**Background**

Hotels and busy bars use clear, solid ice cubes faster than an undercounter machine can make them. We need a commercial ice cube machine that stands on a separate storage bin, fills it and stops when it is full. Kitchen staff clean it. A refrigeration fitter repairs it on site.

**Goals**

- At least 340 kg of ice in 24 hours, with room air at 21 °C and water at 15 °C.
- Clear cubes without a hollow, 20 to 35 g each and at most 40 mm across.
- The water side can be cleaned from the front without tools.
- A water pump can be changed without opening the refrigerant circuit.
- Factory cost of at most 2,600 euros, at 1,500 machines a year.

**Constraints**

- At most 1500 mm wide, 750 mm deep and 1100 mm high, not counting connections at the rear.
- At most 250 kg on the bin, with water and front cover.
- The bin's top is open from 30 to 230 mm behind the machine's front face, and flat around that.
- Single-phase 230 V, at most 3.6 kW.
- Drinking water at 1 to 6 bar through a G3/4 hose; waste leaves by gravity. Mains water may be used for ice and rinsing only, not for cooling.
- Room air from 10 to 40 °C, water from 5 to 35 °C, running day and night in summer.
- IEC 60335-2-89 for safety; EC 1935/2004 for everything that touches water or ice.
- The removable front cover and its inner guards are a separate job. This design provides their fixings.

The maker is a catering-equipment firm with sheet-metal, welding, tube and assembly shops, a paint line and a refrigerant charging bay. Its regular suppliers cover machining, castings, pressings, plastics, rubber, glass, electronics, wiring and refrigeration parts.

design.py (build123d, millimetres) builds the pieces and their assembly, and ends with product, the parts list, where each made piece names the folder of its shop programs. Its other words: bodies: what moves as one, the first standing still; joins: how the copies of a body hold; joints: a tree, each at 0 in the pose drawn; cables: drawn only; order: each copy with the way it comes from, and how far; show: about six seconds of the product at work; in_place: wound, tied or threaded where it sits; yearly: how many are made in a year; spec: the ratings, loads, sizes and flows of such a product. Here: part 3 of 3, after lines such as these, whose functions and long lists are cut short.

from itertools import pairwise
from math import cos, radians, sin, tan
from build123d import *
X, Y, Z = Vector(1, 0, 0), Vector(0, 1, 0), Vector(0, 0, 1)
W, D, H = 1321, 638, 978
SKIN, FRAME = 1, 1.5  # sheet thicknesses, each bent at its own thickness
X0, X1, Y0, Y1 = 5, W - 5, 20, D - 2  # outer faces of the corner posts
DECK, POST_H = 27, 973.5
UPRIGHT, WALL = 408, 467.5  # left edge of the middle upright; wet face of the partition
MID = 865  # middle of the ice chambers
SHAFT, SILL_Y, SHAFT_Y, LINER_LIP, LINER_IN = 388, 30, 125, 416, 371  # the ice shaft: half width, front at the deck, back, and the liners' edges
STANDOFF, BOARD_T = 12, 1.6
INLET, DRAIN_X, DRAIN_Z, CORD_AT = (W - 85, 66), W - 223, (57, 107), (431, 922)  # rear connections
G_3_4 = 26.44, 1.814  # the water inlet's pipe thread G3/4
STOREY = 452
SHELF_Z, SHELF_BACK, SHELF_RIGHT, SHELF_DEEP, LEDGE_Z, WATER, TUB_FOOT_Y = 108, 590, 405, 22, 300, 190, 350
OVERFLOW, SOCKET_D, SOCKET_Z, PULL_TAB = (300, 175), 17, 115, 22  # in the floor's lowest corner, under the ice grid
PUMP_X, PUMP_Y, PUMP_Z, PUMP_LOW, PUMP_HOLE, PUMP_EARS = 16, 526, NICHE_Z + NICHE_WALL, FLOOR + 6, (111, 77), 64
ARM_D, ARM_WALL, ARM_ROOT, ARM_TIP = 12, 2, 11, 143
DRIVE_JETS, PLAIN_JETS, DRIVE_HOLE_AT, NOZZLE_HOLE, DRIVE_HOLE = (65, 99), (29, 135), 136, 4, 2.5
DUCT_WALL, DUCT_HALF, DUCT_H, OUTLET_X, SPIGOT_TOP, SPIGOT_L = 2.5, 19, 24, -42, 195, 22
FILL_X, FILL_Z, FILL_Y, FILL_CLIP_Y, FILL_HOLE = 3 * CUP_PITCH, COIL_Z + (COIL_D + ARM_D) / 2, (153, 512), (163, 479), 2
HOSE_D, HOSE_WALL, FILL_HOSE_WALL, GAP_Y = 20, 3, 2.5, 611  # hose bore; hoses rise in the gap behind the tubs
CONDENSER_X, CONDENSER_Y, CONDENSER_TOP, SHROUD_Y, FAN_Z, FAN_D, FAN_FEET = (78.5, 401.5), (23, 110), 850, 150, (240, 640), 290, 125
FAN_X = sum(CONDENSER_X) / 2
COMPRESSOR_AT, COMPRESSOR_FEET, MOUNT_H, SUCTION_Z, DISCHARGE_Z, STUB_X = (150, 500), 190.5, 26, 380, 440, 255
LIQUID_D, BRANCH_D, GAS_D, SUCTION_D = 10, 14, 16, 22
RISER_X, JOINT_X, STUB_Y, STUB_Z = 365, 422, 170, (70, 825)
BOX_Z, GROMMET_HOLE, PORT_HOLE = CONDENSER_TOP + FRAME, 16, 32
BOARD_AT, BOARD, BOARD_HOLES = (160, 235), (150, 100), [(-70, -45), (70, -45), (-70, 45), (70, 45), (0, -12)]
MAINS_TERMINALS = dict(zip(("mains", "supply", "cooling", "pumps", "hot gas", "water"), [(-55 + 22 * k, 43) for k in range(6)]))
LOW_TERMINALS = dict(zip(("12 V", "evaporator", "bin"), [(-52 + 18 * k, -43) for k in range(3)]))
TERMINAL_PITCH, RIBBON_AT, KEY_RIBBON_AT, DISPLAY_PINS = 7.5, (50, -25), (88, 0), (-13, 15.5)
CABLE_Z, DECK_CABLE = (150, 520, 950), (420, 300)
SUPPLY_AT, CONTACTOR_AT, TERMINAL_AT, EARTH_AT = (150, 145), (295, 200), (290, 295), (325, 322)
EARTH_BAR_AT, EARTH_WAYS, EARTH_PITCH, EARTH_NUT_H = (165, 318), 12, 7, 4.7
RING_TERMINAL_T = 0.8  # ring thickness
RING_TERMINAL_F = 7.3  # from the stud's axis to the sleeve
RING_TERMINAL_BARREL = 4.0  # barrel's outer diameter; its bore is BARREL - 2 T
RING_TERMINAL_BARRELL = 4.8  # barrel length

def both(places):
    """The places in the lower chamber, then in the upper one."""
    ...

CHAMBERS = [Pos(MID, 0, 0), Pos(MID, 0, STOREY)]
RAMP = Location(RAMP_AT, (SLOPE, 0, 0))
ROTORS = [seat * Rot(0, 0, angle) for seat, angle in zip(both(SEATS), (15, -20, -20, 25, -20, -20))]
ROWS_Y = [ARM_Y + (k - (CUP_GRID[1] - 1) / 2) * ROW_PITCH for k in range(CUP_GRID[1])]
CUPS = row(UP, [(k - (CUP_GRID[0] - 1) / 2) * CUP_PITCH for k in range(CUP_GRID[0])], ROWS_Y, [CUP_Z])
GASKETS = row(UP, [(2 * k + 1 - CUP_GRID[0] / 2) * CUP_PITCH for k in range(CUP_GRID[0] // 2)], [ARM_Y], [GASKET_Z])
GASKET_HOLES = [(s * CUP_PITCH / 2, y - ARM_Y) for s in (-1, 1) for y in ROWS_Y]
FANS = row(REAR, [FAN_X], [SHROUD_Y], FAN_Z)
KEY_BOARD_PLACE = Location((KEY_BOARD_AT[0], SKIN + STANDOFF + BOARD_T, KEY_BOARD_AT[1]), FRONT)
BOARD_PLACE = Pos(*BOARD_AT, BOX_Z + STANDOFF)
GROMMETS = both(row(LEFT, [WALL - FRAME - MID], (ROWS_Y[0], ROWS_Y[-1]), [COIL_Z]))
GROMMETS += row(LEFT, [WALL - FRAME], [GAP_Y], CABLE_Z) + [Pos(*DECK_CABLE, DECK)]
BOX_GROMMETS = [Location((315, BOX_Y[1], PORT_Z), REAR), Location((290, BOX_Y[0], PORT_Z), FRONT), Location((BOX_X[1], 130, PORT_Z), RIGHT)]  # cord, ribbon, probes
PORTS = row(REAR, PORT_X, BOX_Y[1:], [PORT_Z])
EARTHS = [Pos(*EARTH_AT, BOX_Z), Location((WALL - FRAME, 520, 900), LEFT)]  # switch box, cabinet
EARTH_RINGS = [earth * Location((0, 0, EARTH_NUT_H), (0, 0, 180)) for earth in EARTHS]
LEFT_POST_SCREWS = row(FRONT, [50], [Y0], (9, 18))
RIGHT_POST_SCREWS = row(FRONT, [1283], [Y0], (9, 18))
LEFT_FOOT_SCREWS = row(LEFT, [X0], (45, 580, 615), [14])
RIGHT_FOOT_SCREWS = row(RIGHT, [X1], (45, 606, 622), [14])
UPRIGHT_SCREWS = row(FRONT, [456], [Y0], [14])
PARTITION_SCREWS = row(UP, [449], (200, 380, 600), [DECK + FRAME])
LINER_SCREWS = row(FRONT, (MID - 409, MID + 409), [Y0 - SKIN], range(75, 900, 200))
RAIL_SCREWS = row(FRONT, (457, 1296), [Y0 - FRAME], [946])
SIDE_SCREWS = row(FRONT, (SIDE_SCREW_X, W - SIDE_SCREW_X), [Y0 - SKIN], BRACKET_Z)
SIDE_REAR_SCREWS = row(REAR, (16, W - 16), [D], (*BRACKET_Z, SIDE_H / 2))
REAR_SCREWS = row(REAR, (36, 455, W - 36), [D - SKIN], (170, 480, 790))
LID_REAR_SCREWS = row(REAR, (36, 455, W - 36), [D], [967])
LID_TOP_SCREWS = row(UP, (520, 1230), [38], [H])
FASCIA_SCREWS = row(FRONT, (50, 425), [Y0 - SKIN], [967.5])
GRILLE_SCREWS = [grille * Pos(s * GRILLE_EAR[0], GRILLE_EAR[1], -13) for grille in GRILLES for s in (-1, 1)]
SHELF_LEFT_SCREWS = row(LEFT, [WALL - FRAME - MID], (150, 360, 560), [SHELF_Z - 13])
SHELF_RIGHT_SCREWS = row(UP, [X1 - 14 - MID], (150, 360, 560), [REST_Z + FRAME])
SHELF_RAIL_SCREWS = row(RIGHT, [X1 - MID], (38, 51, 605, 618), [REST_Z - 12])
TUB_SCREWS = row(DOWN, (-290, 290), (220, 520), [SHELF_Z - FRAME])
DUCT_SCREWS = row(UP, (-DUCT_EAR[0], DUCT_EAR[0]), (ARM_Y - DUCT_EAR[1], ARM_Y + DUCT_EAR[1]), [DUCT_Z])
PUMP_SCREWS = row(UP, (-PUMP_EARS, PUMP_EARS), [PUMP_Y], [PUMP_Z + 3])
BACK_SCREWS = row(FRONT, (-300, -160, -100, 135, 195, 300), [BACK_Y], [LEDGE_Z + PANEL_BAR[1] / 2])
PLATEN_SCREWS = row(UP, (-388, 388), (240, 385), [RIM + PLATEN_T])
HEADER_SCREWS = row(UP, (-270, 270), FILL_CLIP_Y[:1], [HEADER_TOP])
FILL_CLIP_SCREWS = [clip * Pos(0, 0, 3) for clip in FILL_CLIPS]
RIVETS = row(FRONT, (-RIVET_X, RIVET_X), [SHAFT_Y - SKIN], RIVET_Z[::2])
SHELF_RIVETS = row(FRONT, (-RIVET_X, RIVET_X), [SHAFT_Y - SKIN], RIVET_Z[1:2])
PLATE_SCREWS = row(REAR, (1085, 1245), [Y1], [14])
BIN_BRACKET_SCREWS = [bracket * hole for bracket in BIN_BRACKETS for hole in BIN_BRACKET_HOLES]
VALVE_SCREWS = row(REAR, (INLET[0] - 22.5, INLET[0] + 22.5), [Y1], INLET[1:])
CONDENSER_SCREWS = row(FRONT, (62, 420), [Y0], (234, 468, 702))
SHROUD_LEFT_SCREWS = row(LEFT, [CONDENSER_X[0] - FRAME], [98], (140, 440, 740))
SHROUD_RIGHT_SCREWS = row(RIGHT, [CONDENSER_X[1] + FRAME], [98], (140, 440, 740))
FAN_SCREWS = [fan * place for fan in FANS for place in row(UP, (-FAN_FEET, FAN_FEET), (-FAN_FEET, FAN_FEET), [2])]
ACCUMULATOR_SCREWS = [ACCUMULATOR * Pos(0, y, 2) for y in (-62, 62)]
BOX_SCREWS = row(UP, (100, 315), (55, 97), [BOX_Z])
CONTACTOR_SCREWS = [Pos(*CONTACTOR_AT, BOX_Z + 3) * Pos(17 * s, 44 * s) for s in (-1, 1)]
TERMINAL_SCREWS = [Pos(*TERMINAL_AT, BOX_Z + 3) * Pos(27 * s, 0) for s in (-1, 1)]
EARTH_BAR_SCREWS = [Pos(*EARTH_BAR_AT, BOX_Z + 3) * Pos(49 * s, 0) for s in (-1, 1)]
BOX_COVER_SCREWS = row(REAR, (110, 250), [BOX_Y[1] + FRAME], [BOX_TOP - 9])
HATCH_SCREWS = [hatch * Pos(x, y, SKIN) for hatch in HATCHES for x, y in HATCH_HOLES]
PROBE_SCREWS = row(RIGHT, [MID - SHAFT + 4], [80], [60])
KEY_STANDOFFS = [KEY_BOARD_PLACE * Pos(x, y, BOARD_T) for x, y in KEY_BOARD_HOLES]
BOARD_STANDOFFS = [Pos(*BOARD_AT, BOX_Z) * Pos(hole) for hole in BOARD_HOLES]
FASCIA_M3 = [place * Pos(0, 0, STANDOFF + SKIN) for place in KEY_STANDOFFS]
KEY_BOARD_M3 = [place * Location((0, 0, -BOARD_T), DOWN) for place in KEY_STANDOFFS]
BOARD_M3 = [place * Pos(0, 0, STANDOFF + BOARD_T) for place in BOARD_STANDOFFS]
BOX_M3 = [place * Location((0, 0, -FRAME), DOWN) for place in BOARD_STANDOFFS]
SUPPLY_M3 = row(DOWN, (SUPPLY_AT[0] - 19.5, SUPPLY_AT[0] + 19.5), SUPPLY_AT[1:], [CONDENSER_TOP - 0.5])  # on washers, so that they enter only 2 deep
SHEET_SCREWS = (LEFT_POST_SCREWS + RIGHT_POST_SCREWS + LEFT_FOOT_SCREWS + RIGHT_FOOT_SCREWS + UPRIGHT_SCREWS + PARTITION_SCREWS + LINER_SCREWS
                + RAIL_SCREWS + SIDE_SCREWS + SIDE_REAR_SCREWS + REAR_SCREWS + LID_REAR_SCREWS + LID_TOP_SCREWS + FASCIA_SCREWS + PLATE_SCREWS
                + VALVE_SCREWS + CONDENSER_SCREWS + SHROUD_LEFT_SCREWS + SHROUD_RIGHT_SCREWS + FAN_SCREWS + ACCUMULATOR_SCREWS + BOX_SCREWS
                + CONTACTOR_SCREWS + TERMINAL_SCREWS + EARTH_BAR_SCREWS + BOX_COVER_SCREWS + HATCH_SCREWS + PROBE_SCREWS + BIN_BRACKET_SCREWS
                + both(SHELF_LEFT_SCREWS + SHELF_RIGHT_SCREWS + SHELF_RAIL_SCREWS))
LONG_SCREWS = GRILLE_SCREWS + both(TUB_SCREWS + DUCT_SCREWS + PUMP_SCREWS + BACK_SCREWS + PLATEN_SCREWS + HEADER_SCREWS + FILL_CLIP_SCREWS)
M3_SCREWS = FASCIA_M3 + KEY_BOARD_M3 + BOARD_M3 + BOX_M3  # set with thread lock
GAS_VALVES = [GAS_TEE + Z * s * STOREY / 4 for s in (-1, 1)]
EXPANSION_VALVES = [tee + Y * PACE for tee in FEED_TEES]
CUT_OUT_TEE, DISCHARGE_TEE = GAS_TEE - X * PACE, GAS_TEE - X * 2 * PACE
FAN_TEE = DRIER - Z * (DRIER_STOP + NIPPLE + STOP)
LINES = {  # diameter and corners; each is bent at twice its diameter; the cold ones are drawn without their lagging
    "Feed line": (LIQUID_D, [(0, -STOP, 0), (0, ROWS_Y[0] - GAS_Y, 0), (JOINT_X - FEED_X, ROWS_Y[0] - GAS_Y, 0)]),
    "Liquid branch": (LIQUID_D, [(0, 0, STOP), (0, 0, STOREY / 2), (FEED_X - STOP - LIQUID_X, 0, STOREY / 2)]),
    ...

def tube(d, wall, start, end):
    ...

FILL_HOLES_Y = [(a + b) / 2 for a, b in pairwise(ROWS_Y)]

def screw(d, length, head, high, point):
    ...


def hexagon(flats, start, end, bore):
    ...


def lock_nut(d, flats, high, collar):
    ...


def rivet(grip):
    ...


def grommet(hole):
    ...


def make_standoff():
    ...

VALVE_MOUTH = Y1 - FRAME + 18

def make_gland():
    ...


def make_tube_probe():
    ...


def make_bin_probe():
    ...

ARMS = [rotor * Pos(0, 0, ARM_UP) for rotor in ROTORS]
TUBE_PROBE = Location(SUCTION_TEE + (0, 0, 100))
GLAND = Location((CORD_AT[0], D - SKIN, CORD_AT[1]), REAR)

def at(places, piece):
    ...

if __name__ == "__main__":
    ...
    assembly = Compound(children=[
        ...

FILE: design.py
        *at([ring * Pos(0, 0, RING_TERMINAL_T) for ring in EARTH_RINGS], lock_nut(5, 8, EARTH_NUT_H, 1.5)),  # Earth lock nut
        GLAND * make_gland(),  # Cable gland-1
        GLAND * hexagon(26, -SKIN - 6, -SKIN, 20),  # Gland nut-1
        TUBE_PROBE * make_tube_probe(),  # Evaporator probe-1
        PROBE_SCREWS[0] * Pos(0, 0, -4) * make_bin_probe(),  # Bin probe-1

        *at(GROMMETS + BOX_GROMMETS, grommet(GROMMET_HOLE)),  # Grommet
        *at(PORTS, grommet(PORT_HOLE)),  # Large grommet
        *at(KEY_STANDOFFS + BOARD_STANDOFFS, make_standoff()),  # Standoff
        *at(M3_SCREWS, screw(3, 6, 5.6, 2.4, 0.4)),  # Board screw
        *at(SUPPLY_M3, screw(3, 4, 5.6, 2.4, 0.4)),  # Supply screw
        *at([place * Pos(0, 0, -0.5) for place in SUPPLY_M3], tube(7, 1.9, 0, 0.5)),  # Supply washer
        *at(SHEET_SCREWS, screw(4.2, 9.5, 8, 3.4, 3.4)),  # Screw
        *at(LONG_SCREWS, screw(4.2, 13, 8, 3.4, 3.4)),  # Long screw
        *at(both(RIVETS), rivet(2 * SKIN)),  # Rivet
        *at(both(SHELF_RIVETS), rivet(2 * SKIN + FRAME)),  # Shelf rivet
    ])


STAINLESS, GALVANISED = ("stainless steel 304", "brushed stainless steel"), ("galvanised steel DX51D", "zinc steel")
BLUE, WHITE, BLACK, COPPER = ("ABS", "#4db6ee plastic"), ("ABS", "white plastic"), ("ABS", "#16181c plastic"), ("copper", "copper")  # wet plastics are food grades
MADE = {
    STAINLESS: ["Base", "Compressor channel", "Partition", "Left liner", "Right liner", "Side panel", "Side bracket", "Lid", "Rear panel", "Connection plate", "Fascia", "Facing", "Shelf",
                "Header", "Curtain strip", "Shelf ledge", "Pump hatch", "Bin bracket"],
    GALVANISED: ["Front left post", "Front right post", "Rear left post", "Rear right post", "Top rail", "Shelf rail", "Fan shroud", "Switch box", "Switch box cover"],
    BLUE: ["Tub", "Left back panel", "Middle back panel", "Right back panel", "Hub", "Plain arm", "Drive arm", "End plug", "Pump housing"],
    WHITE: ["Manifold", "Manifold floor", "Ramp bearer", "Ramp", "Ice grid", "Post", "Platen", "Fill tube", "Panel bar", "Evaporator cover", "Drip tray", "Tray spout"],
    BLACK: ["Grille", "Top grille"],
    COPPER: ["Nipple", *LINES],
    ("copper", "tin"): ["Cup", "Serpentine"],
    ("foam", "#e8dca0 foam"): ["Tub insulation"],
    ("acetal (POM)", "black plastic"): ["Bush", "Upper bush"],
    ("TPE", "#4db6ee plastic"): ["Retainer"],
    ("silicone", "black rubber"): ["Nozzle"],
    ("silicone", "white rubber"): ["Overflow pipe"],
    ("rubber EPDM", "white rubber"): ["Cup gasket"],
    ("silicone", "#5b84ad rubber"): ["Keypad"],
    ("FR4", "green"): ["Key board", "Control board"]}
FAN = "axial fan 290 mm on its guard, 230 V 70 W, 1300 m3/h, with thermal cut-out"
DISPLAY, GLAND_NAME = "character LCD module 16 x 2 on a pin header, 5 V", "cable gland M20 x 1.5 with locknut, nylon, IP68"
HOSE, RING_TERMINAL = ("rubber EPDM", "black rubber"), "crimp ring terminal M5, blue, 1.5-2.5 mm2"
BOUGHT = {  # as sold, material, finish, grams
    "Compressor": ("hermetic scroll compressor R452A, 5 hp, 230 V 2900 W, with run capacitor, overload cut-out and access valve", "steel", "black paint", 42000),
    "Compressor mount": ("rubber compressor mount with flanged steel sleeve, for M8", "rubber NR", "black rubber", 25),
    "Condenser": ("air-cooled condenser, copper tube and coated aluminium fins, 800 x 320, 7 kW", "aluminium", "#202226 paint", 15000),
    "Fan motor": (FAN, "steel", "black paint", 2000),
    "Fan impeller": (FAN, "steel", "black paint", 700),
    "Accumulator": ("suction accumulator 1.5 l, 22 mm copper sockets", "steel", "black paint", 2200),
    "Tee": ("copper brazing tee 10 mm", *COPPER, 15),
    "Discharge tee": ("copper brazing tee 16 x 10 x 16", *COPPER, 30),
    "Suction tee": ("copper brazing tee 14 x 22 x 14", *COPPER, 35),
    "Expansion valve": ("thermostatic expansion valve R452A 3.5 kW, angle, 10 mm sockets", "brass", "brass", 300),
    "Hot gas valve": ("hot gas solenoid valve, 10 mm sockets, 230 V 10 W, shut at rest", "brass", "brass", 450),
    "Drier": ("filter drier 160 cm3, 10 mm copper sockets", "steel", "grey paint", 450),
    "Pressure switch": ("high-pressure cut-out switch 32 bar, 230 V 6 A, brazing stub 10 mm", "brass", "brass", 60),
    "Fan switch": ("fan-cycling pressure switch, on at 18 bar and off at 14, 230 V 6 A, brazing stub 10 mm", "brass", "brass", 60),
    "Pump": ("ice machine pump with inlet strainer and flange seal, 230 V 60 W, 25 l/min at 0.4 bar, splash-proof motor with thermal cut-out", "PP", "grey plastic", 1600),
    "Inlet valve": ("two-way water inlet solenoid valve G3/4, 1 to 6 bar, 230 V 8 W, with strainer and regulators of 2.5 l/min", "PA6", "white plastic", 190),
    "Supply hose": ("drinking-water supply hose with G3/4 union nut and flat seal, 10 bar", "PA6", "light grey plastic", 20),
    "Pump hose": ("moulded drinking-water hose, bore 20", *HOSE, 75),
    "Lower drain hose": ("moulded drain hose, bore 20, 530 long", *HOSE, 135),
    "Upper drain hose": ("moulded drain hose, bore 20, 930 long", *HOSE, 235),
    "Lower fill hose": ("drinking-water hose for 12 mm spigots, 670 long", *HOSE, 90),
    "Upper fill hose": ("drinking-water hose for 12 mm spigots, 1150 long", *HOSE, 155),
    "Large hose clip": ("worm-drive hose clip 20-32, stainless", *STAINLESS, 14),
    "Small hose clip": ("worm-drive hose clip 12-20, stainless", *STAINLESS, 11),
    "Fill tube clip": ("stand-off pipe clip 12 mm", "PP", "white plastic", 3),
    "Panel catch": ("snap-in panel catch for a 14 mm square hole", "acetal (POM)", "white plastic", 2),
    "Display": (DISPLAY, "steel", "black paint", 25),
    "Screen": (DISPLAY, "glass", "#2c3644, lit", 8),
    "Power supply": ("enclosed power supply 230 V to 12 V 15 W", "aluminium", "aluminium", 130),
    "Contactor": ("contactor, 2 poles 25 A, coil 230 V", "PA6 V0", "grey plastic", 350),
    "Terminal block": ("mains terminal block, 3 poles, 10 mm2, 450 V 57 A", "PA6 V0", "grey plastic", 45),
    "Earth bar": ("brass earth bar, 12 screw clamps for 0.75 to 10 mm2", "brass", "brass", 70),
    "Earth terminal": (RING_TERMINAL, "copper, tinned", "tin", 0.76),
    "Earth terminal sleeve": (RING_TERMINAL, "pvc", "blue plastic", 0.09),
    "Cable gland": (GLAND_NAME, "PA6", "light grey plastic", 13),
    "Gland nut": (GLAND_NAME, "PA6", "light grey plastic", 2),
    "Evaporator probe": ("NTC temperature probe 10k on a 14 mm pipe clip", "PA6", "black plastic", 6),
    "Bin probe": ("NTC temperature probe 10k with a screw tab", "PA6", "black plastic", 6),
    "Grommet": ("slit push-in silicone bushing with a barb, for a 16 mm hole in 1.5 mm sheet, bore 12", "silicone", "black rubber", 1.2),
    "Large grommet": ("push-in silicone bushing with a barb, for a 32 mm hole in 1.5 mm sheet, bore 28", "silicone", "black rubber", 2.6),
    "Standoff": ("hexagon standoff M3 x 12, female-female, 5.5 across flats, brass", "brass", "brass", 2),
    "Rivet": ("stainless blind rivet 3.2 x 6, dome", *STAINLESS, 0.6),
    "Shelf rivet": ("stainless blind rivet 3.2 x 8, dome", *STAINLESS, 0.7)}
STANDARD = {"Screw": "TAPPING 4.2x9.5", "Long screw": "TAPPING 4.2x13", "Board screw": "ISO7045 M3x6", "Supply screw": "ISO7045 M3x4", "Supply washer": "ISO7089 M3",
            "Compressor bolt": "ISO4017 M8x40", "Compressor nut": "ISO7040 M8", "Earth stud": "STUD M5x15", "Earth nut": "ISO4032 M5", "Earth lock nut": "ISO7040 M5"}
pieces = {name: {"folder": name.lower().replace(" ", "_"), "material": material, "finish": finish} for (material, finish), names in MADE.items() for name in names}
pieces |= {name: dict(zip(("bought", "material", "finish", "grams"), data)) for name, data in BOUGHT.items()}
pieces |= {name: {"bought": size, "material": "stainless steel 304", "finish": "stainless steel"} for name, size in STANDARD.items()}
pieces["Screw"]["material"] = "stainless steel 420"  # sold hardened, to form its thread in stainless sheet
THREADS = [("Standoff", False, 3, 0.5, (0, 0, 0), (0, 0, STANDOFF)), *[("Power supply", False, 3, 0.5, (x, 0, 0), (x, 0, 2)) for x in (-19.5, 19.5)],
           ("Cable gland", True, 20, 1.5, (0, 0, 0), (0, 0, -8)), ("Gland nut", False, 20, 1.5, (0, 0, -1), (0, 0, -7)),
           ("Inlet valve", True, *G_3_4, (INLET[0], VALVE_MOUTH - 12, INLET[1]), (INLET[0], VALVE_MOUTH, INLET[1])), ("Supply hose", False, *G_3_4, (0, 0, -12), (0, 0, 0))]
for name, male, d, pitch, start, end in THREADS:
    pieces[name].setdefault("threads", []).append({"male": male, "d": d, "pitch": pitch, "from": start, "to": end})
for name in ("Rivet", "Shelf rivet"):
    pieces[name]["set"] = True


def copies(name, each, k=1):
    """The copies of a piece that belong to the k-th chamber or arm."""
    return [f"{name}-{each * (k - 1) + i + 1}" for i in range(each)]


def put(names, way=None, travel=0):
    return {"put": [names] if isinstance(names, str) else names} | ({"from": way, "travel": travel} if way else {})


def drive(places, k=None):
    """The step that drives a row of screws, in the k-th chamber if they belong to one."""
    places = [CHAMBERS[k - 1] * place for place in places] if k else places
    name, kind = next(pair for pair in (("Screw", SHEET_SCREWS), ("Long screw", LONG_SCREWS), ("Board screw", M3_SCREWS), ("Supply screw", SUPPLY_M3)) if places[0] in pair[1])
    return put([f"{name}-{kind.index(place) + 1}" for place in places], places[0].z_axis.direction, 14)


def group(name, *steps):
    return {"group": name, "steps": list(steps)}


def rotor_parts(i):
    return [f"Hub-{i}", f"Plain arm-{i}", f"Drive arm-{i}", f"Bush-{i}", f"Upper bush-{i}", *copies("End plug", 2, i), *copies("Nozzle", 4, i)]


def rotor_joins(i):
    hub, plain, driving, lower, upper, plug, other_plug, *nozzles = rotor_parts(i)
    cemented = [(plain, hub), (driving, hub), (plug, plain), (other_plug, driving), (f"Post-{i}", f"Manifold-{(i + 2) // 3}")]
    snapped = [(lower, hub), (upper, hub), (f"Retainer-{i}", f"Post-{i}"), *zip(nozzles, (plain, plain, driving, driving))]
    return [[*pair, "glue"] for pair in cemented] + [[*pair, "snap"] for pair in snapped]


def earth_steps(k):
    way = EARTHS[k - 1].z_axis.direction
    stack = ["nut"], ["terminal", "terminal sleeve"], ["lock nut"]
    return [put(f"Earth stud-{k}", -way, 20), *[put([f"Earth {name}-{k}" for name in names], way, 20) for names in stack]]


def rotor_steps(i):
    hub, plain, driving, lower, upper, plug, other_plug, *nozzles = rotor_parts(i)
    way = ROTORS[i - 1].x_axis.direction
    return [group(f"arm {i}", put(hub), put(lower, -Z, 8), put(upper, Z, 8), put(plain, way, 12), put(driving, -way, 12), put(plug, way, 6), put(other_plug, -way, 6), put(nozzles, Z, 6)),
            put(f"@arm {i}", Z, 200), put(f"Retainer-{i}", Z, 15)]


def chamber_joins(k, level):
    large, fill, drain = copies("Large hose clip", 3, k), f"{level} fill hose-1", f"{level} drain hose-1"
    gaskets = copies("Cup gasket", len(GASKETS), k)
    return [[f"Tub insulation-{k}", f"Tub-{k}", "overmould"], [f"Overflow pipe-{k}", f"Tub-{k}", "press"], [f"Evaporator cover-{k}", f"Platen-{k}", "rests"],
            [f"Pump housing-{k}", f"Tub-{k}", "glue"], [f"Panel bar-{k}", f"Tub-{k}", "glue"],  # ABS is solvent-cemented throughout
            *[[piece, f"Manifold-{k}", "glue"] for piece in (f"Manifold floor-{k}", *copies("Ramp bearer", 2, k))],
            *[[f"{slide}-{k}", under, "rests"] for slide in ("Ramp", "Ice grid") for under in (f"Tub-{k}", *copies("Ramp bearer", 2, k))],
            *[[rivet, f"Facing-{k}", "stake"] for rivet in copies("Rivet", 4, k)], *[[rivet, f"Shelf-{k}", "stake"] for rivet in copies("Shelf rivet", 2, k)],  # blind rivets, set by their mandrels
            [f"Curtain strip-{k}", f"Header-{k}", "weld"], [f"Shelf ledge-{k}", "Partition-1", "weld"],  # spot welds
            [f"End plug-{12 + k}", f"Fill tube-{k}", "glue"], *[[clip, f"Fill tube-{k}", "clamp"] for clip in copies("Fill tube clip", 2, k)],
            *[[cup, f"Serpentine-{k}", "solder"] for cup in copies("Cup", len(CUPS), k)],  # lead-free, in a jig that is drilled like the platen
            *[[gasket, f"Platen-{k}", "glue"] for gasket in gaskets],  # with primer and an elastic food-grade adhesive, as are the cups, so that the platen holds water
            *[[cup, gaskets[i // len(GASKET_HOLES)], "glue"] for i, cup in enumerate(copies("Cup", len(CUPS), k))],
            *[[clip, hose, "clamp"] for clip, hose in zip([*large, f"Small hose clip-{k}", f"Small hose clip-{k + 2}"], [f"Pump hose-{k}"] * 2 + [drain, fill, fill])],
            *[[hose, spigot, "clamp"] for hose, spigot in ((f"Pump hose-{k}", f"Pump-{k}"), (f"Pump hose-{k}", f"Manifold-{k}"), (drain, f"Tub-{k}"), (fill, f"Fill tube-{k}"), (fill, "Inlet valve-1"))]]


def chamber_steps(k, level):
    """Built on the bench, slid in from the right onto its ledge and rail, and then given its hoses."""
    large, side = copies("Large hose clip", 3, k), len(CUPS)
    return [group(
        f"chamber {k}", put(f"Tub-{k}"), {"put": [f"Tub insulation-{k}"], "in_place": "poured"}, put(f"Shelf-{k}", -Z, 40), drive(TUB_SCREWS, k),
        put([f"Pump housing-{k}", f"Panel bar-{k}"], Z, 240),
        group(f"manifold {k}", put(f"Manifold floor-{k}"), put(f"Manifold-{k}", Z, 10), put(copies("Ramp bearer", 2, k), Z, 40)),
        put(f"@manifold {k}", Z, 360), put(f"Overflow pipe-{k}", Z, 370), drive(DUCT_SCREWS, k), put(copies("Post", 3, k), Z, 250),
        {"put": [f"Pump-{k}"], "path": [(0, 0, PUMP_Z - PUMP_LOW + 1), (0, 120, 0)]}, drive(PUMP_SCREWS, k),
        group(f"pump hose {k}", put(f"Pump hose-{k}"), put(large[:2], -Z, 20)), {"put": [f"@pump hose {k}"], "path": [(0, 0, SPIGOT_L + 1), (0, -90, 0), (0, 0, 290)]},
        put([f"{place} back panel-{k}" for place in ("Left", "Middle", "Right")], Z, 210), drive(BACK_SCREWS, k),
        put(f"Ramp-{k}", Z, 270), *[step for i in range(3 * k - 2, 3 * k + 1) for step in rotor_steps(i)],
        put(f"Platen-{k}", Z, 50), drive(PLATEN_SCREWS, k), put(copies("Cup gasket", len(GASKETS), k), Z, 75),
        group(f"evaporator {k}", put(f"Serpentine-{k}"), put(copies("Cup", side, k), -Z, 10)), put(f"@evaporator {k}", Z, 75),
        put(copies("Fill tube clip", 2, k), Z, 40), drive(FILL_CLIP_SCREWS, k), put(f"Fill tube-{k}", -Y, 400), put(f"End plug-{12 + k}", -Y, 6),
        group(f"header {k}", put(f"Header-{k}"), put(f"Curtain strip-{k}", -Y, 20)), put(f"@header {k}", -Y, 70), drive(HEADER_SCREWS, k),
        put(f"Evaporator cover-{k}", Z, 10), {"put": [f"Ice grid-{k}"], "path": [RAMP.z_axis.direction * 14, (0, -170, 0)]}),
        put(f"@chamber {k}", X, 950), drive(SHELF_LEFT_SCREWS, k), drive(SHELF_RIGHT_SCREWS, k),
        group(f"drain {k}", put(f"{level} drain hose-1"), put(large[2], Z, 20)), {"put": [f"@drain {k}"], "path": [(0, 0, -16), (20, 0, 0), (0, 500, 0)]},
        group(f"fill hose {k}", put(f"{level} fill hose-1"), put(f"Small hose clip-{k}", -Y, 20), put(f"Small hose clip-{k + 2}", -Z, 20)), put(f"@fill hose {k}", Y, 160)]


def pipework(name, runs):
    return group(name, put(runs[0][1]), *[put(piece, way, 20) for piece, _, way in runs])


# Each piece of the pipework is pushed onto the one before it, from this side, and brazed with a torch
HOT_GAS = [*[run for k, way in ((1, -Z), (2, Z)) for run in (
    (f"Nipple-{3 * k - 2}", "Tee-1", way), (f"Hot gas valve-{k}", f"Nipple-{3 * k - 2}", way), (f"Nipple-{3 * k - 1}", f"Hot gas valve-{k}", way),
    (f"Tee-{k + 1}", f"Nipple-{3 * k - 1}", way), (f"Feed line-{k}", f"Tee-{k + 1}", -Y), (f"Nipple-{3 * k}", f"Tee-{k + 1}", Y), (f"Expansion valve-{k}", f"Nipple-{3 * k}", Y))],
    ("Nipple-7", "Tee-1", -X), ("Tee-4", "Nipple-7", -X), ("Pressure switch-1", "Tee-4", Z), ("Nipple-8", "Tee-4", -X), ("Discharge tee-1", "Nipple-8", -X)]
LIQUID = [("Liquid branch-1", "Tee-5", -Z), ("Liquid branch-2", "Tee-5", Z), ("Drier line-1", "Tee-5", -Y), ("Drier-1", "Drier line-1", -Z), ("Nipple-9", "Drier-1", -Z),
          ("Tee-6", "Nipple-9", -Z), ("Fan switch-1", "Tee-6", -X), ("Liquid line-1", "Tee-6", -Z)]
DISCHARGE = [("Condenser line-1", "Discharge tee-1", Z), ("Discharge line-1", "Discharge tee-1", -Z)]
LOW_SIDE = [("Suction branch-1", "Suction tee-1", -Z), ("Suction branch-2", "Suction tee-1", Z), ("Return line-1", "Suction tee-1", Y),
            ("Accumulator-1", "Return line-1", -Z), ("Suction line-1", "Accumulator-1", Z)]
CLOSING = [("Liquid line-1", "Condenser-1"), ("Condenser line-1", "Condenser-1"), ("Discharge line-1", "Compressor-1"), ("Suction line-1", "Compressor-1"),
           *[(f"Liquid branch-{k}", f"Expansion valve-{k}") for k in (1, 2)],
           *[(f"{line}-{k}", f"Serpentine-{k}") for line in ("Feed line", "Suction branch") for k in (1, 2)]]  # with a wet heat sink on each serpentine's tail
PIPE_WAY = [(-20, 0, 0), (0, 520, 0)]


def cable(d, finish, *points):
    points = [Vector(point) for point in points]
    ways = [(b - a).normalized() for a, b in zip([points[0], *points], [*points[1:], points[-1]])]
    return {"d": d, "finish": f"{finish} rubber", "through": [["frame", point, way] for point, way in zip(points, ways)]}


def terminal(name, pole=0):
    x, y = (MAINS_TERMINALS | LOW_TERMINALS)[name]
    return (BOARD_PLACE * Pos(x + TERMINAL_PITCH / 2 * pole, y, BOARD_T + 5)).position


def through(place, seat=None):
    """Out through a grommet: in its middle, or at one of six seats round a large one."""
    place = place if seat is None else place * Rot(0, 0, 60 * seat) * Pos(9, 0)
    return [(place * Pos(0, 0, z)).position for z in (-16, 0, 12)]


def lead(name, d, *points):
    """A cable from a terminal of the control board."""
    start = terminal(name)
    return cable(d, "black", start, start + (0, 16 if name in MAINS_TERMINALS else -22, 22), *points)


def mains_pole(k, side):
    return Vector(TERMINAL_AT[0] + 14 * k, TERMINAL_AT[1] + 12 * side, BOX_Z + 12)


def earth_wire(way, d, *points):
    """From a clamp of its own on the earth bar; d 3 is 2.5 mm2."""
    start = Vector(EARTH_BAR_AT[0] + (way - (EARTH_WAYS - 1) / 2) * EARTH_PITCH, EARTH_BAR_AT[1] - 5, BOX_Z + 7)
    return cable(d, "green", start, start + (0, -8, 16), *points)


def arch(d, finish, start, end):
    return cable(d, finish, start, start + Z * 25, end + Z * 25, end)


CORD_END, COMPRESSOR_BOX = through(BOX_GROMMETS[0])[0], Vector(*COMPRESSOR_AT, DECK) + (0, -110, 350)
CONTACTOR, SUPPLY_END = Vector(*CONTACTOR_AT, BOX_Z + 60), Vector(*SUPPLY_AT, BOX_Z + 15) + (24, 0, 0)
CUT_OUT, FAN_SWITCH, PUMP_TOP = CUT_OUT_TEE + Z * 75, FAN_TEE - X * 75, Vector(MID + PUMP_X, PUMP_Y, PUMP_Z + 100)

LUGS = [(ring * Pos(RING_TERMINAL_F + RING_TERMINAL_BARRELL / 2, 0, RING_TERMINAL_BARREL / 2)).position for ring in EARTH_RINGS]
THROUGH = [[Vector(WALL + dx, GAP_Y, z) for dx in (-30, 0, 30)] for z in CABLE_Z]
PUMP_WAYS = [[Vector(300, 600, 900), Vector(400, 605, CABLE_Z[k + 1] + 10), *THROUGH[k + 1], *[Vector(x, y, z + k * STOREY) for x, y, z in ((760, GAP_Y, 470), (850, 600, 400), (875, 550, 385))],
              PUMP_TOP + Z * k * STOREY] for k in (0, 1)]
cables = [  # a black cable holds both leads of its part; the ties that bundle them are left out
    cable(11, "black", (CORD_AT[0], D + 45, CORD_AT[1]), (CORD_AT[0], D, CORD_AT[1]), (CORD_AT[0], D - 40, CORD_AT[1]), (325, 450, 905), *through(BOX_GROMMETS[0])[::-1]),
    *[cable(3, colour, CORD_END, mains_pole(k, 1) + (0, 9, 16), mains_pole(k, 1)) for k, colour in ((-1, "brown"), (0, "blue"), (1, "green"))],
    earth_wire(11, 3, (250, 290, 895), (300, 272, 885), mains_pole(1, -1)), earth_wire(10, 3, (260, 322, 875), LUGS[0]),
    *[arch(3, colour, mains_pole(k, -1), CONTACTOR + (14 * k, 30, 0)) for k, colour in ((-1, "brown"), (0, "blue"))],
    *[arch(2, colour, mains_pole(k, -1), terminal("mains", pole)) for k, pole, colour in ((-1, -1, "brown"), (0, 1, "blue"))],
    cable(9, "black", CONTACTOR + (0, -30, 0), (260, 175, 935), (150, 290, 925), *through(PORTS[0], 0), (140, 380, 850), (150, 385, 700), COMPRESSOR_BOX),
    earth_wire(2, 3, *through(PORTS[0], 1), (165, 385, 850), (170, 385, 700), COMPRESSOR_BOX + (20, 0, 0)),

    *[earth_wire(k, 3, *through(PORTS[0], k + 2), (115, 372, 850), (115, 350, z + 90), (128, 240, z), (FAN_X - 30, SHROUD_Y + 60, z - 15)) for k, z in enumerate(FAN_Z)],
    *[earth_wire(k + 4, 3, *through(PORTS[1], k), (215, 375, 840), (340, 335, valve.Z - 20), (415, 315, valve.Z - 10), valve + (55, 22, -4)) for k, valve in enumerate(GAS_VALVES)],
    earth_wire(3, 2, (170, 240, 905), SUPPLY_END + (4, 0, 25), SUPPLY_END),
    earth_wire(9, 3, *through(PORTS[2], 0), (290, 400, 870), (400, 470, 860), (450, 520, 850), LUGS[1]),
    *[earth_wire(k + 7, 2, *through(PORTS[2], k + 1), (280, 420, 890), *[point + Z * 4.2 for point in way[:-1]], way[-1] + X * 8) for k, way in enumerate(PUMP_WAYS)],
    lead("supply", 5, (150, 250, 910), SUPPLY_END + (0, -12, 30), SUPPLY_END - Y * 12), lead("12 V", 4, SUPPLY_END + (-4, 12, 26), SUPPLY_END + Y * 12),
    lead("cooling", 5, *through(PORTS[1], 2), (200, 372, 850), (260, 320, 810), CUT_OUT - X * 4),
    cable(5, "black", CUT_OUT + X * 4, (265, 325, 815), (205, 378, 850), *through(PORTS[1], 3)[::-1], (270, 270, 925), CONTACTOR + (14, 30, 0)),
    lead("cooling", 5, *through(PORTS[0], 4), (125, 375, 850), (150, 330, 560), FAN_SWITCH + Z * 5),  # the fans run only while the head pressure is up
    *[cable(6, "black", FAN_SWITCH - Z * 5, (150, 290, (FAN_SWITCH.Z + z) / 2), (150, 240, z + 10), (FAN_X - 30, SHROUD_Y + 60, z)) for z in FAN_Z],
    *[lead("hot gas", 5, *through(PORTS[1], k + 4), (210, 380, 835), (340, 335, valve.Z - 8), (415, 315, valve.Z), valve + (45, 22, 0)) for k, valve in enumerate(GAS_VALVES)],
    lead("water", 6, *through(PORTS[2], 3), (275, 420, 880), (285, 600, 860), (400, GAP_Y, 450), (425, GAP_Y, 200), *THROUGH[0], (900, GAP_Y, 80), (1100, 560, 80), (1200, 545, 70), (INLET[0], GAP_Y - 50, INLET[1])),
    *[lead("pumps", 6, *through(PORTS[2], k + 4), (270, 420, 905), *way) for k, way in enumerate(PUMP_WAYS)],
    lead("evaporator", 3, (250, 125, 905), *[point + Z * 2 for point in through(BOX_GROMMETS[2])], (400, 170, 895), (410, 400, 880), (TUBE_PROBE * Pos(0, 10.5, 18)).position),
    lead("bin", 3, (250, 130, 895), *[point - Z * 2 for point in through(BOX_GROMMETS[2])], (410, 170, 885), (452, 300, 870), (450, 305, 500), (*DECK_CABLE, 80), (*DECK_CABLE, 16),
         (430, 280, 10), (490, 100, 12), (MID - SHAFT + 5, 92, 42)),
    cable(5, "grey", (BOARD_PLACE * Pos(*RIBBON_AT, 10)).position, (250, 110, 915), *through(BOX_GROMMETS[1]), (KEY_BOARD_PLACE * Pos(*KEY_RIBBON_AT, -8)).position),
    *[cable(2, "copper", valve + X * 37, valve + (45, 30, 40 * s), (RISER_X + BRANCH_D / 2, ROWS_Y[-1], valve.Z + 60 * s)) for valve, s in zip(EXPANSION_VALVES, (1, -1))]]  # their feelers
RINGS = copies("Grommet", len(GROMMETS + BOX_GROMMETS)) + copies("Large grommet", len(PORTS))
LEVELS, ARM_NUMBERS = ((1, "Lower"), (2, "Upper")), range(1, len(ROTORS) + 1)

product = {
    "name": "Modular spray-type ice cube machine",
    "yearly": 1500,
    "pieces": pieces,
    "bodies": {"frame": ["Base-1"]} | {f"arm {i}": rotor_parts(i) for i in ARM_NUMBERS} | {f"fan {k}": [f"Fan impeller-{k}"] for k in (1, 2)},
    "joins": [*[join for i in ARM_NUMBERS for join in rotor_joins(i)], *[join for level in LEVELS for join in chamber_joins(*level)],
              *[[a, b, "solder"] for a, b, *_ in HOT_GAS + LIQUID + DISCHARGE + LOW_SIDE + CLOSING],  # torch-brazed under nitrogen, not soft-soldered
              *[[channel, "Base-1", "weld"] for channel in copies("Compressor channel", 2)],  # spot welds
              ["Tray spout-1", "Drip tray-1", "glue"], ["Drip tray-1", "Base-1", "rests"],
              *[[bracket, f"Side panel-{k}", "weld"] for k in (1, 2) for bracket in copies("Side bracket", 2, k)],  # spot welds
              *[[catch, "Top rail-1", "snap"] for catch in copies("Panel catch", 2)],
              *[[ring, sheet, "snap"] for ring, sheet in zip(RINGS, ["Partition-1"] * (len(GROMMETS) - 1) + ["Base-1"] + ["Switch box-1"] * len(BOX_GROMMETS + PORTS))],
              ["Display-1", "Key board-1", "solder"], ["Evaporator probe-1", "Suction branch-2", "snap"],
              ["Earth stud-1", "Switch box-1", "press"], ["Earth stud-2", "Partition-1", "press"]],  # self-clinching
    "joints": [*[{"name": f"spray {i}", "type": "hinge", "on": "frame", "moves": f"arm {i}", "at": ROTORS[i - 1].position, "axis": Z} for i in ARM_NUMBERS],
               *[{"name": f"fan {k}", "type": "hinge", "on": "frame", "moves": f"fan {k}", "at": FANS[k - 1].position, "axis": Y} for k in (1, 2)]],
    "cables": cables,
    "order": [
        put("Base-1"), put(copies("Compressor channel", 2), -Z, 30), group("partition", put("Partition-1"), put(copies("Shelf ledge", 2), X, 20)),
        put("@partition", Z, 40), drive(PARTITION_SCREWS), drive(UPRIGHT_SCREWS), *earth_steps(2), put(RINGS[4:len(GROMMETS) - 1], -X, 8), put(RINGS[len(GROMMETS) - 1], Z, 8),
        put(["Front left post-1", "Rear left post-1"], -X, 90), drive(LEFT_POST_SCREWS), drive(LEFT_FOOT_SCREWS),
        put(["Front right post-1", "Rear right post-1"], X, 70), drive(RIGHT_POST_SCREWS), drive(RIGHT_FOOT_SCREWS), put(copies("Shelf rail", 2), -X, 60), drive(both(SHELF_RAIL_SCREWS)),
        *chamber_steps(*LEVELS[1]), *chamber_steps(*LEVELS[0]), {"put": ["Inlet valve-1"], "path": [(0, 0, -19), (0, 120, 0)]},
        group("tray", put("Drip tray-1"), put("Tray spout-1", Y, 10)), put("@tray", Y, 520), put("Connection plate-1", Y, 40), drive(PLATE_SCREWS), drive(VALVE_SCREWS),
        {"put": copies("Facing", 2), "path": [(0, -30, 0), (0, 0, 10), (0, -110, 0)]},
        put(["Left liner-1", "Right liner-1"], -Y, 120), drive(LINER_SCREWS), put(copies("Rivet", 8) + copies("Shelf rivet", 4), -Y, 10),
        put("Bin probe-1", X, 20), drive(PROBE_SCREWS),
        group("condenser", put("Condenser-1"), put("Fan shroud-1", Y, 100), drive(SHROUD_LEFT_SCREWS), drive(SHROUD_RIGHT_SCREWS),
              *[step for k in (1, 2) for step in (put([f"Fan motor-{k}", f"Fan impeller-{k}"], Y, 80), drive(FAN_SCREWS[4 * k - 4:4 * k]))]),
        put("@condenser", Z, 1000), drive(CONDENSER_SCREWS),
        group("high side", pipework("hot gas", HOT_GAS), put("@hot gas"), pipework("liquid", LIQUID), put("@liquid", -X, 20), *[put(name, way, 20) for name, _, way in DISCHARGE]),
        {"put": ["@high side"], "path": PIPE_WAY},
        pipework("low side", LOW_SIDE), {"put": ["@low side"], "path": PIPE_WAY}, drive(ACCUMULATOR_SCREWS),
        group("compressor", put("Compressor-1"), put(copies("Compressor mount", 4), -Z, 30)), {"put": ["@compressor"], "path": [PIPE_WAY[0], (0, 0, 1000)]},
        put(copies("Compressor bolt", 4), Z, 45), put(copies("Compressor nut", 4), -Z, 15), put("Evaporator probe-1", Y, 20),
        {"put": copies("Grommet", 4), "in_place": "opened"},  # opened at the slit and closed round the serpentines, once the brazing is done
        group("switch box", put("Switch box-1"), *earth_steps(1), *[put(ring, place.z_axis.direction, 8) for ring, place in zip(RINGS[len(GROMMETS):], BOX_GROMMETS + PORTS)],
              put(["Power supply-1", "Contactor-1", "Terminal block-1", "Earth bar-1", *copies("Standoff", 2 + len(BOARD_HOLES))[2:]], Z, 110),
              put(copies("Supply washer", 2), -Z, 5), drive(SUPPLY_M3), drive(BOX_M3),
              drive(CONTACTOR_SCREWS), drive(TERMINAL_SCREWS), drive(EARTH_BAR_SCREWS), put("Control board-1", Z, 100), drive(BOARD_M3)),
        put("@switch box", Z, 140), drive(BOX_SCREWS), put("Switch box cover-1", Z, 40), drive(BOX_COVER_SCREWS),
        put("Top rail-1", -Y, 40), drive(RAIL_SCREWS), put(copies("Panel catch", 2), -Y, 12),
        group("rear", put("Rear panel-1"), put("Cable gland-1", Y, 12), put("Gland nut-1", -Y, 12)), put("@rear", Y, 50), drive(REAR_SCREWS),
        put(copies("Pump hatch", 2), Y, 20), drive(HATCH_SCREWS),
        *[group(f"side {k}", put(f"Side panel-{k}"), put(copies("Side bracket", 2, k), Y, 20)) for k in (1, 2)],
        put("@side 1", -X, 40), put("@side 2", X, 40), drive(SIDE_SCREWS), drive(SIDE_REAR_SCREWS),
        put(copies("Bin bracket", 2), Y, 20), drive(BIN_BRACKET_SCREWS),
        group("fascia", put("Fascia-1"), put(["Keypad-1", *copies("Standoff", 2)], Y, 25), drive(FASCIA_M3),
              group("keys", put("Key board-1"), put(["Display-1", "Screen-1"], -Y, 10)), put("@keys", Y, 25), drive(KEY_BOARD_M3)),
        put("@fascia", -Y, 40), drive(FASCIA_SCREWS), put([*copies("Grille", 3), "Top grille-1"], -Y, 30), drive(GRILLE_SCREWS),
        put("Lid-1", Z, 30), drive(LID_TOP_SCREWS), drive(LID_REAR_SCREWS), put("Supply hose-1", Y, 20)],
    "show": [{"light": True, "seconds": 1},
             {"move": {f"spray {i}": -1080 for i in ARM_NUMBERS} | {f"fan {k}": -3600 for k in (1, 2)}, "seconds": 5, "steady": True}],
    "spec": {"size": [W, None, H], "grams": 180000, "volts": 230, "watts": 3300, "mates": [["Inlet valve-1", "G3/4"]], "flows": [
        {"of": "water", "bar": 6, "in": (INLET[0], Y1 + 10, INLET[1]), "out": (MID + FILL_X + ARM_D / 2 - 1, FILL_HOLES_Y[0], FILL_Z), "bore": 1.8},
        {"of": "water", "bar": 0.4, "in": (MID + PUMP_X, PUMP_Y, PUMP_LOW + 2), "out": (ARMS[0] * Pos(PLAIN_JETS[0], 0, ARM_D / 2 + 1.5)).position, "bore": 1.8},
        {"of": "water", "bar": 0, "in": (MID + OVERFLOW[0], OVERFLOW[1], WATER - 3), "out": (DRAIN_X, D + 20, DRAIN_Z[0]), "bore": 14}]}}
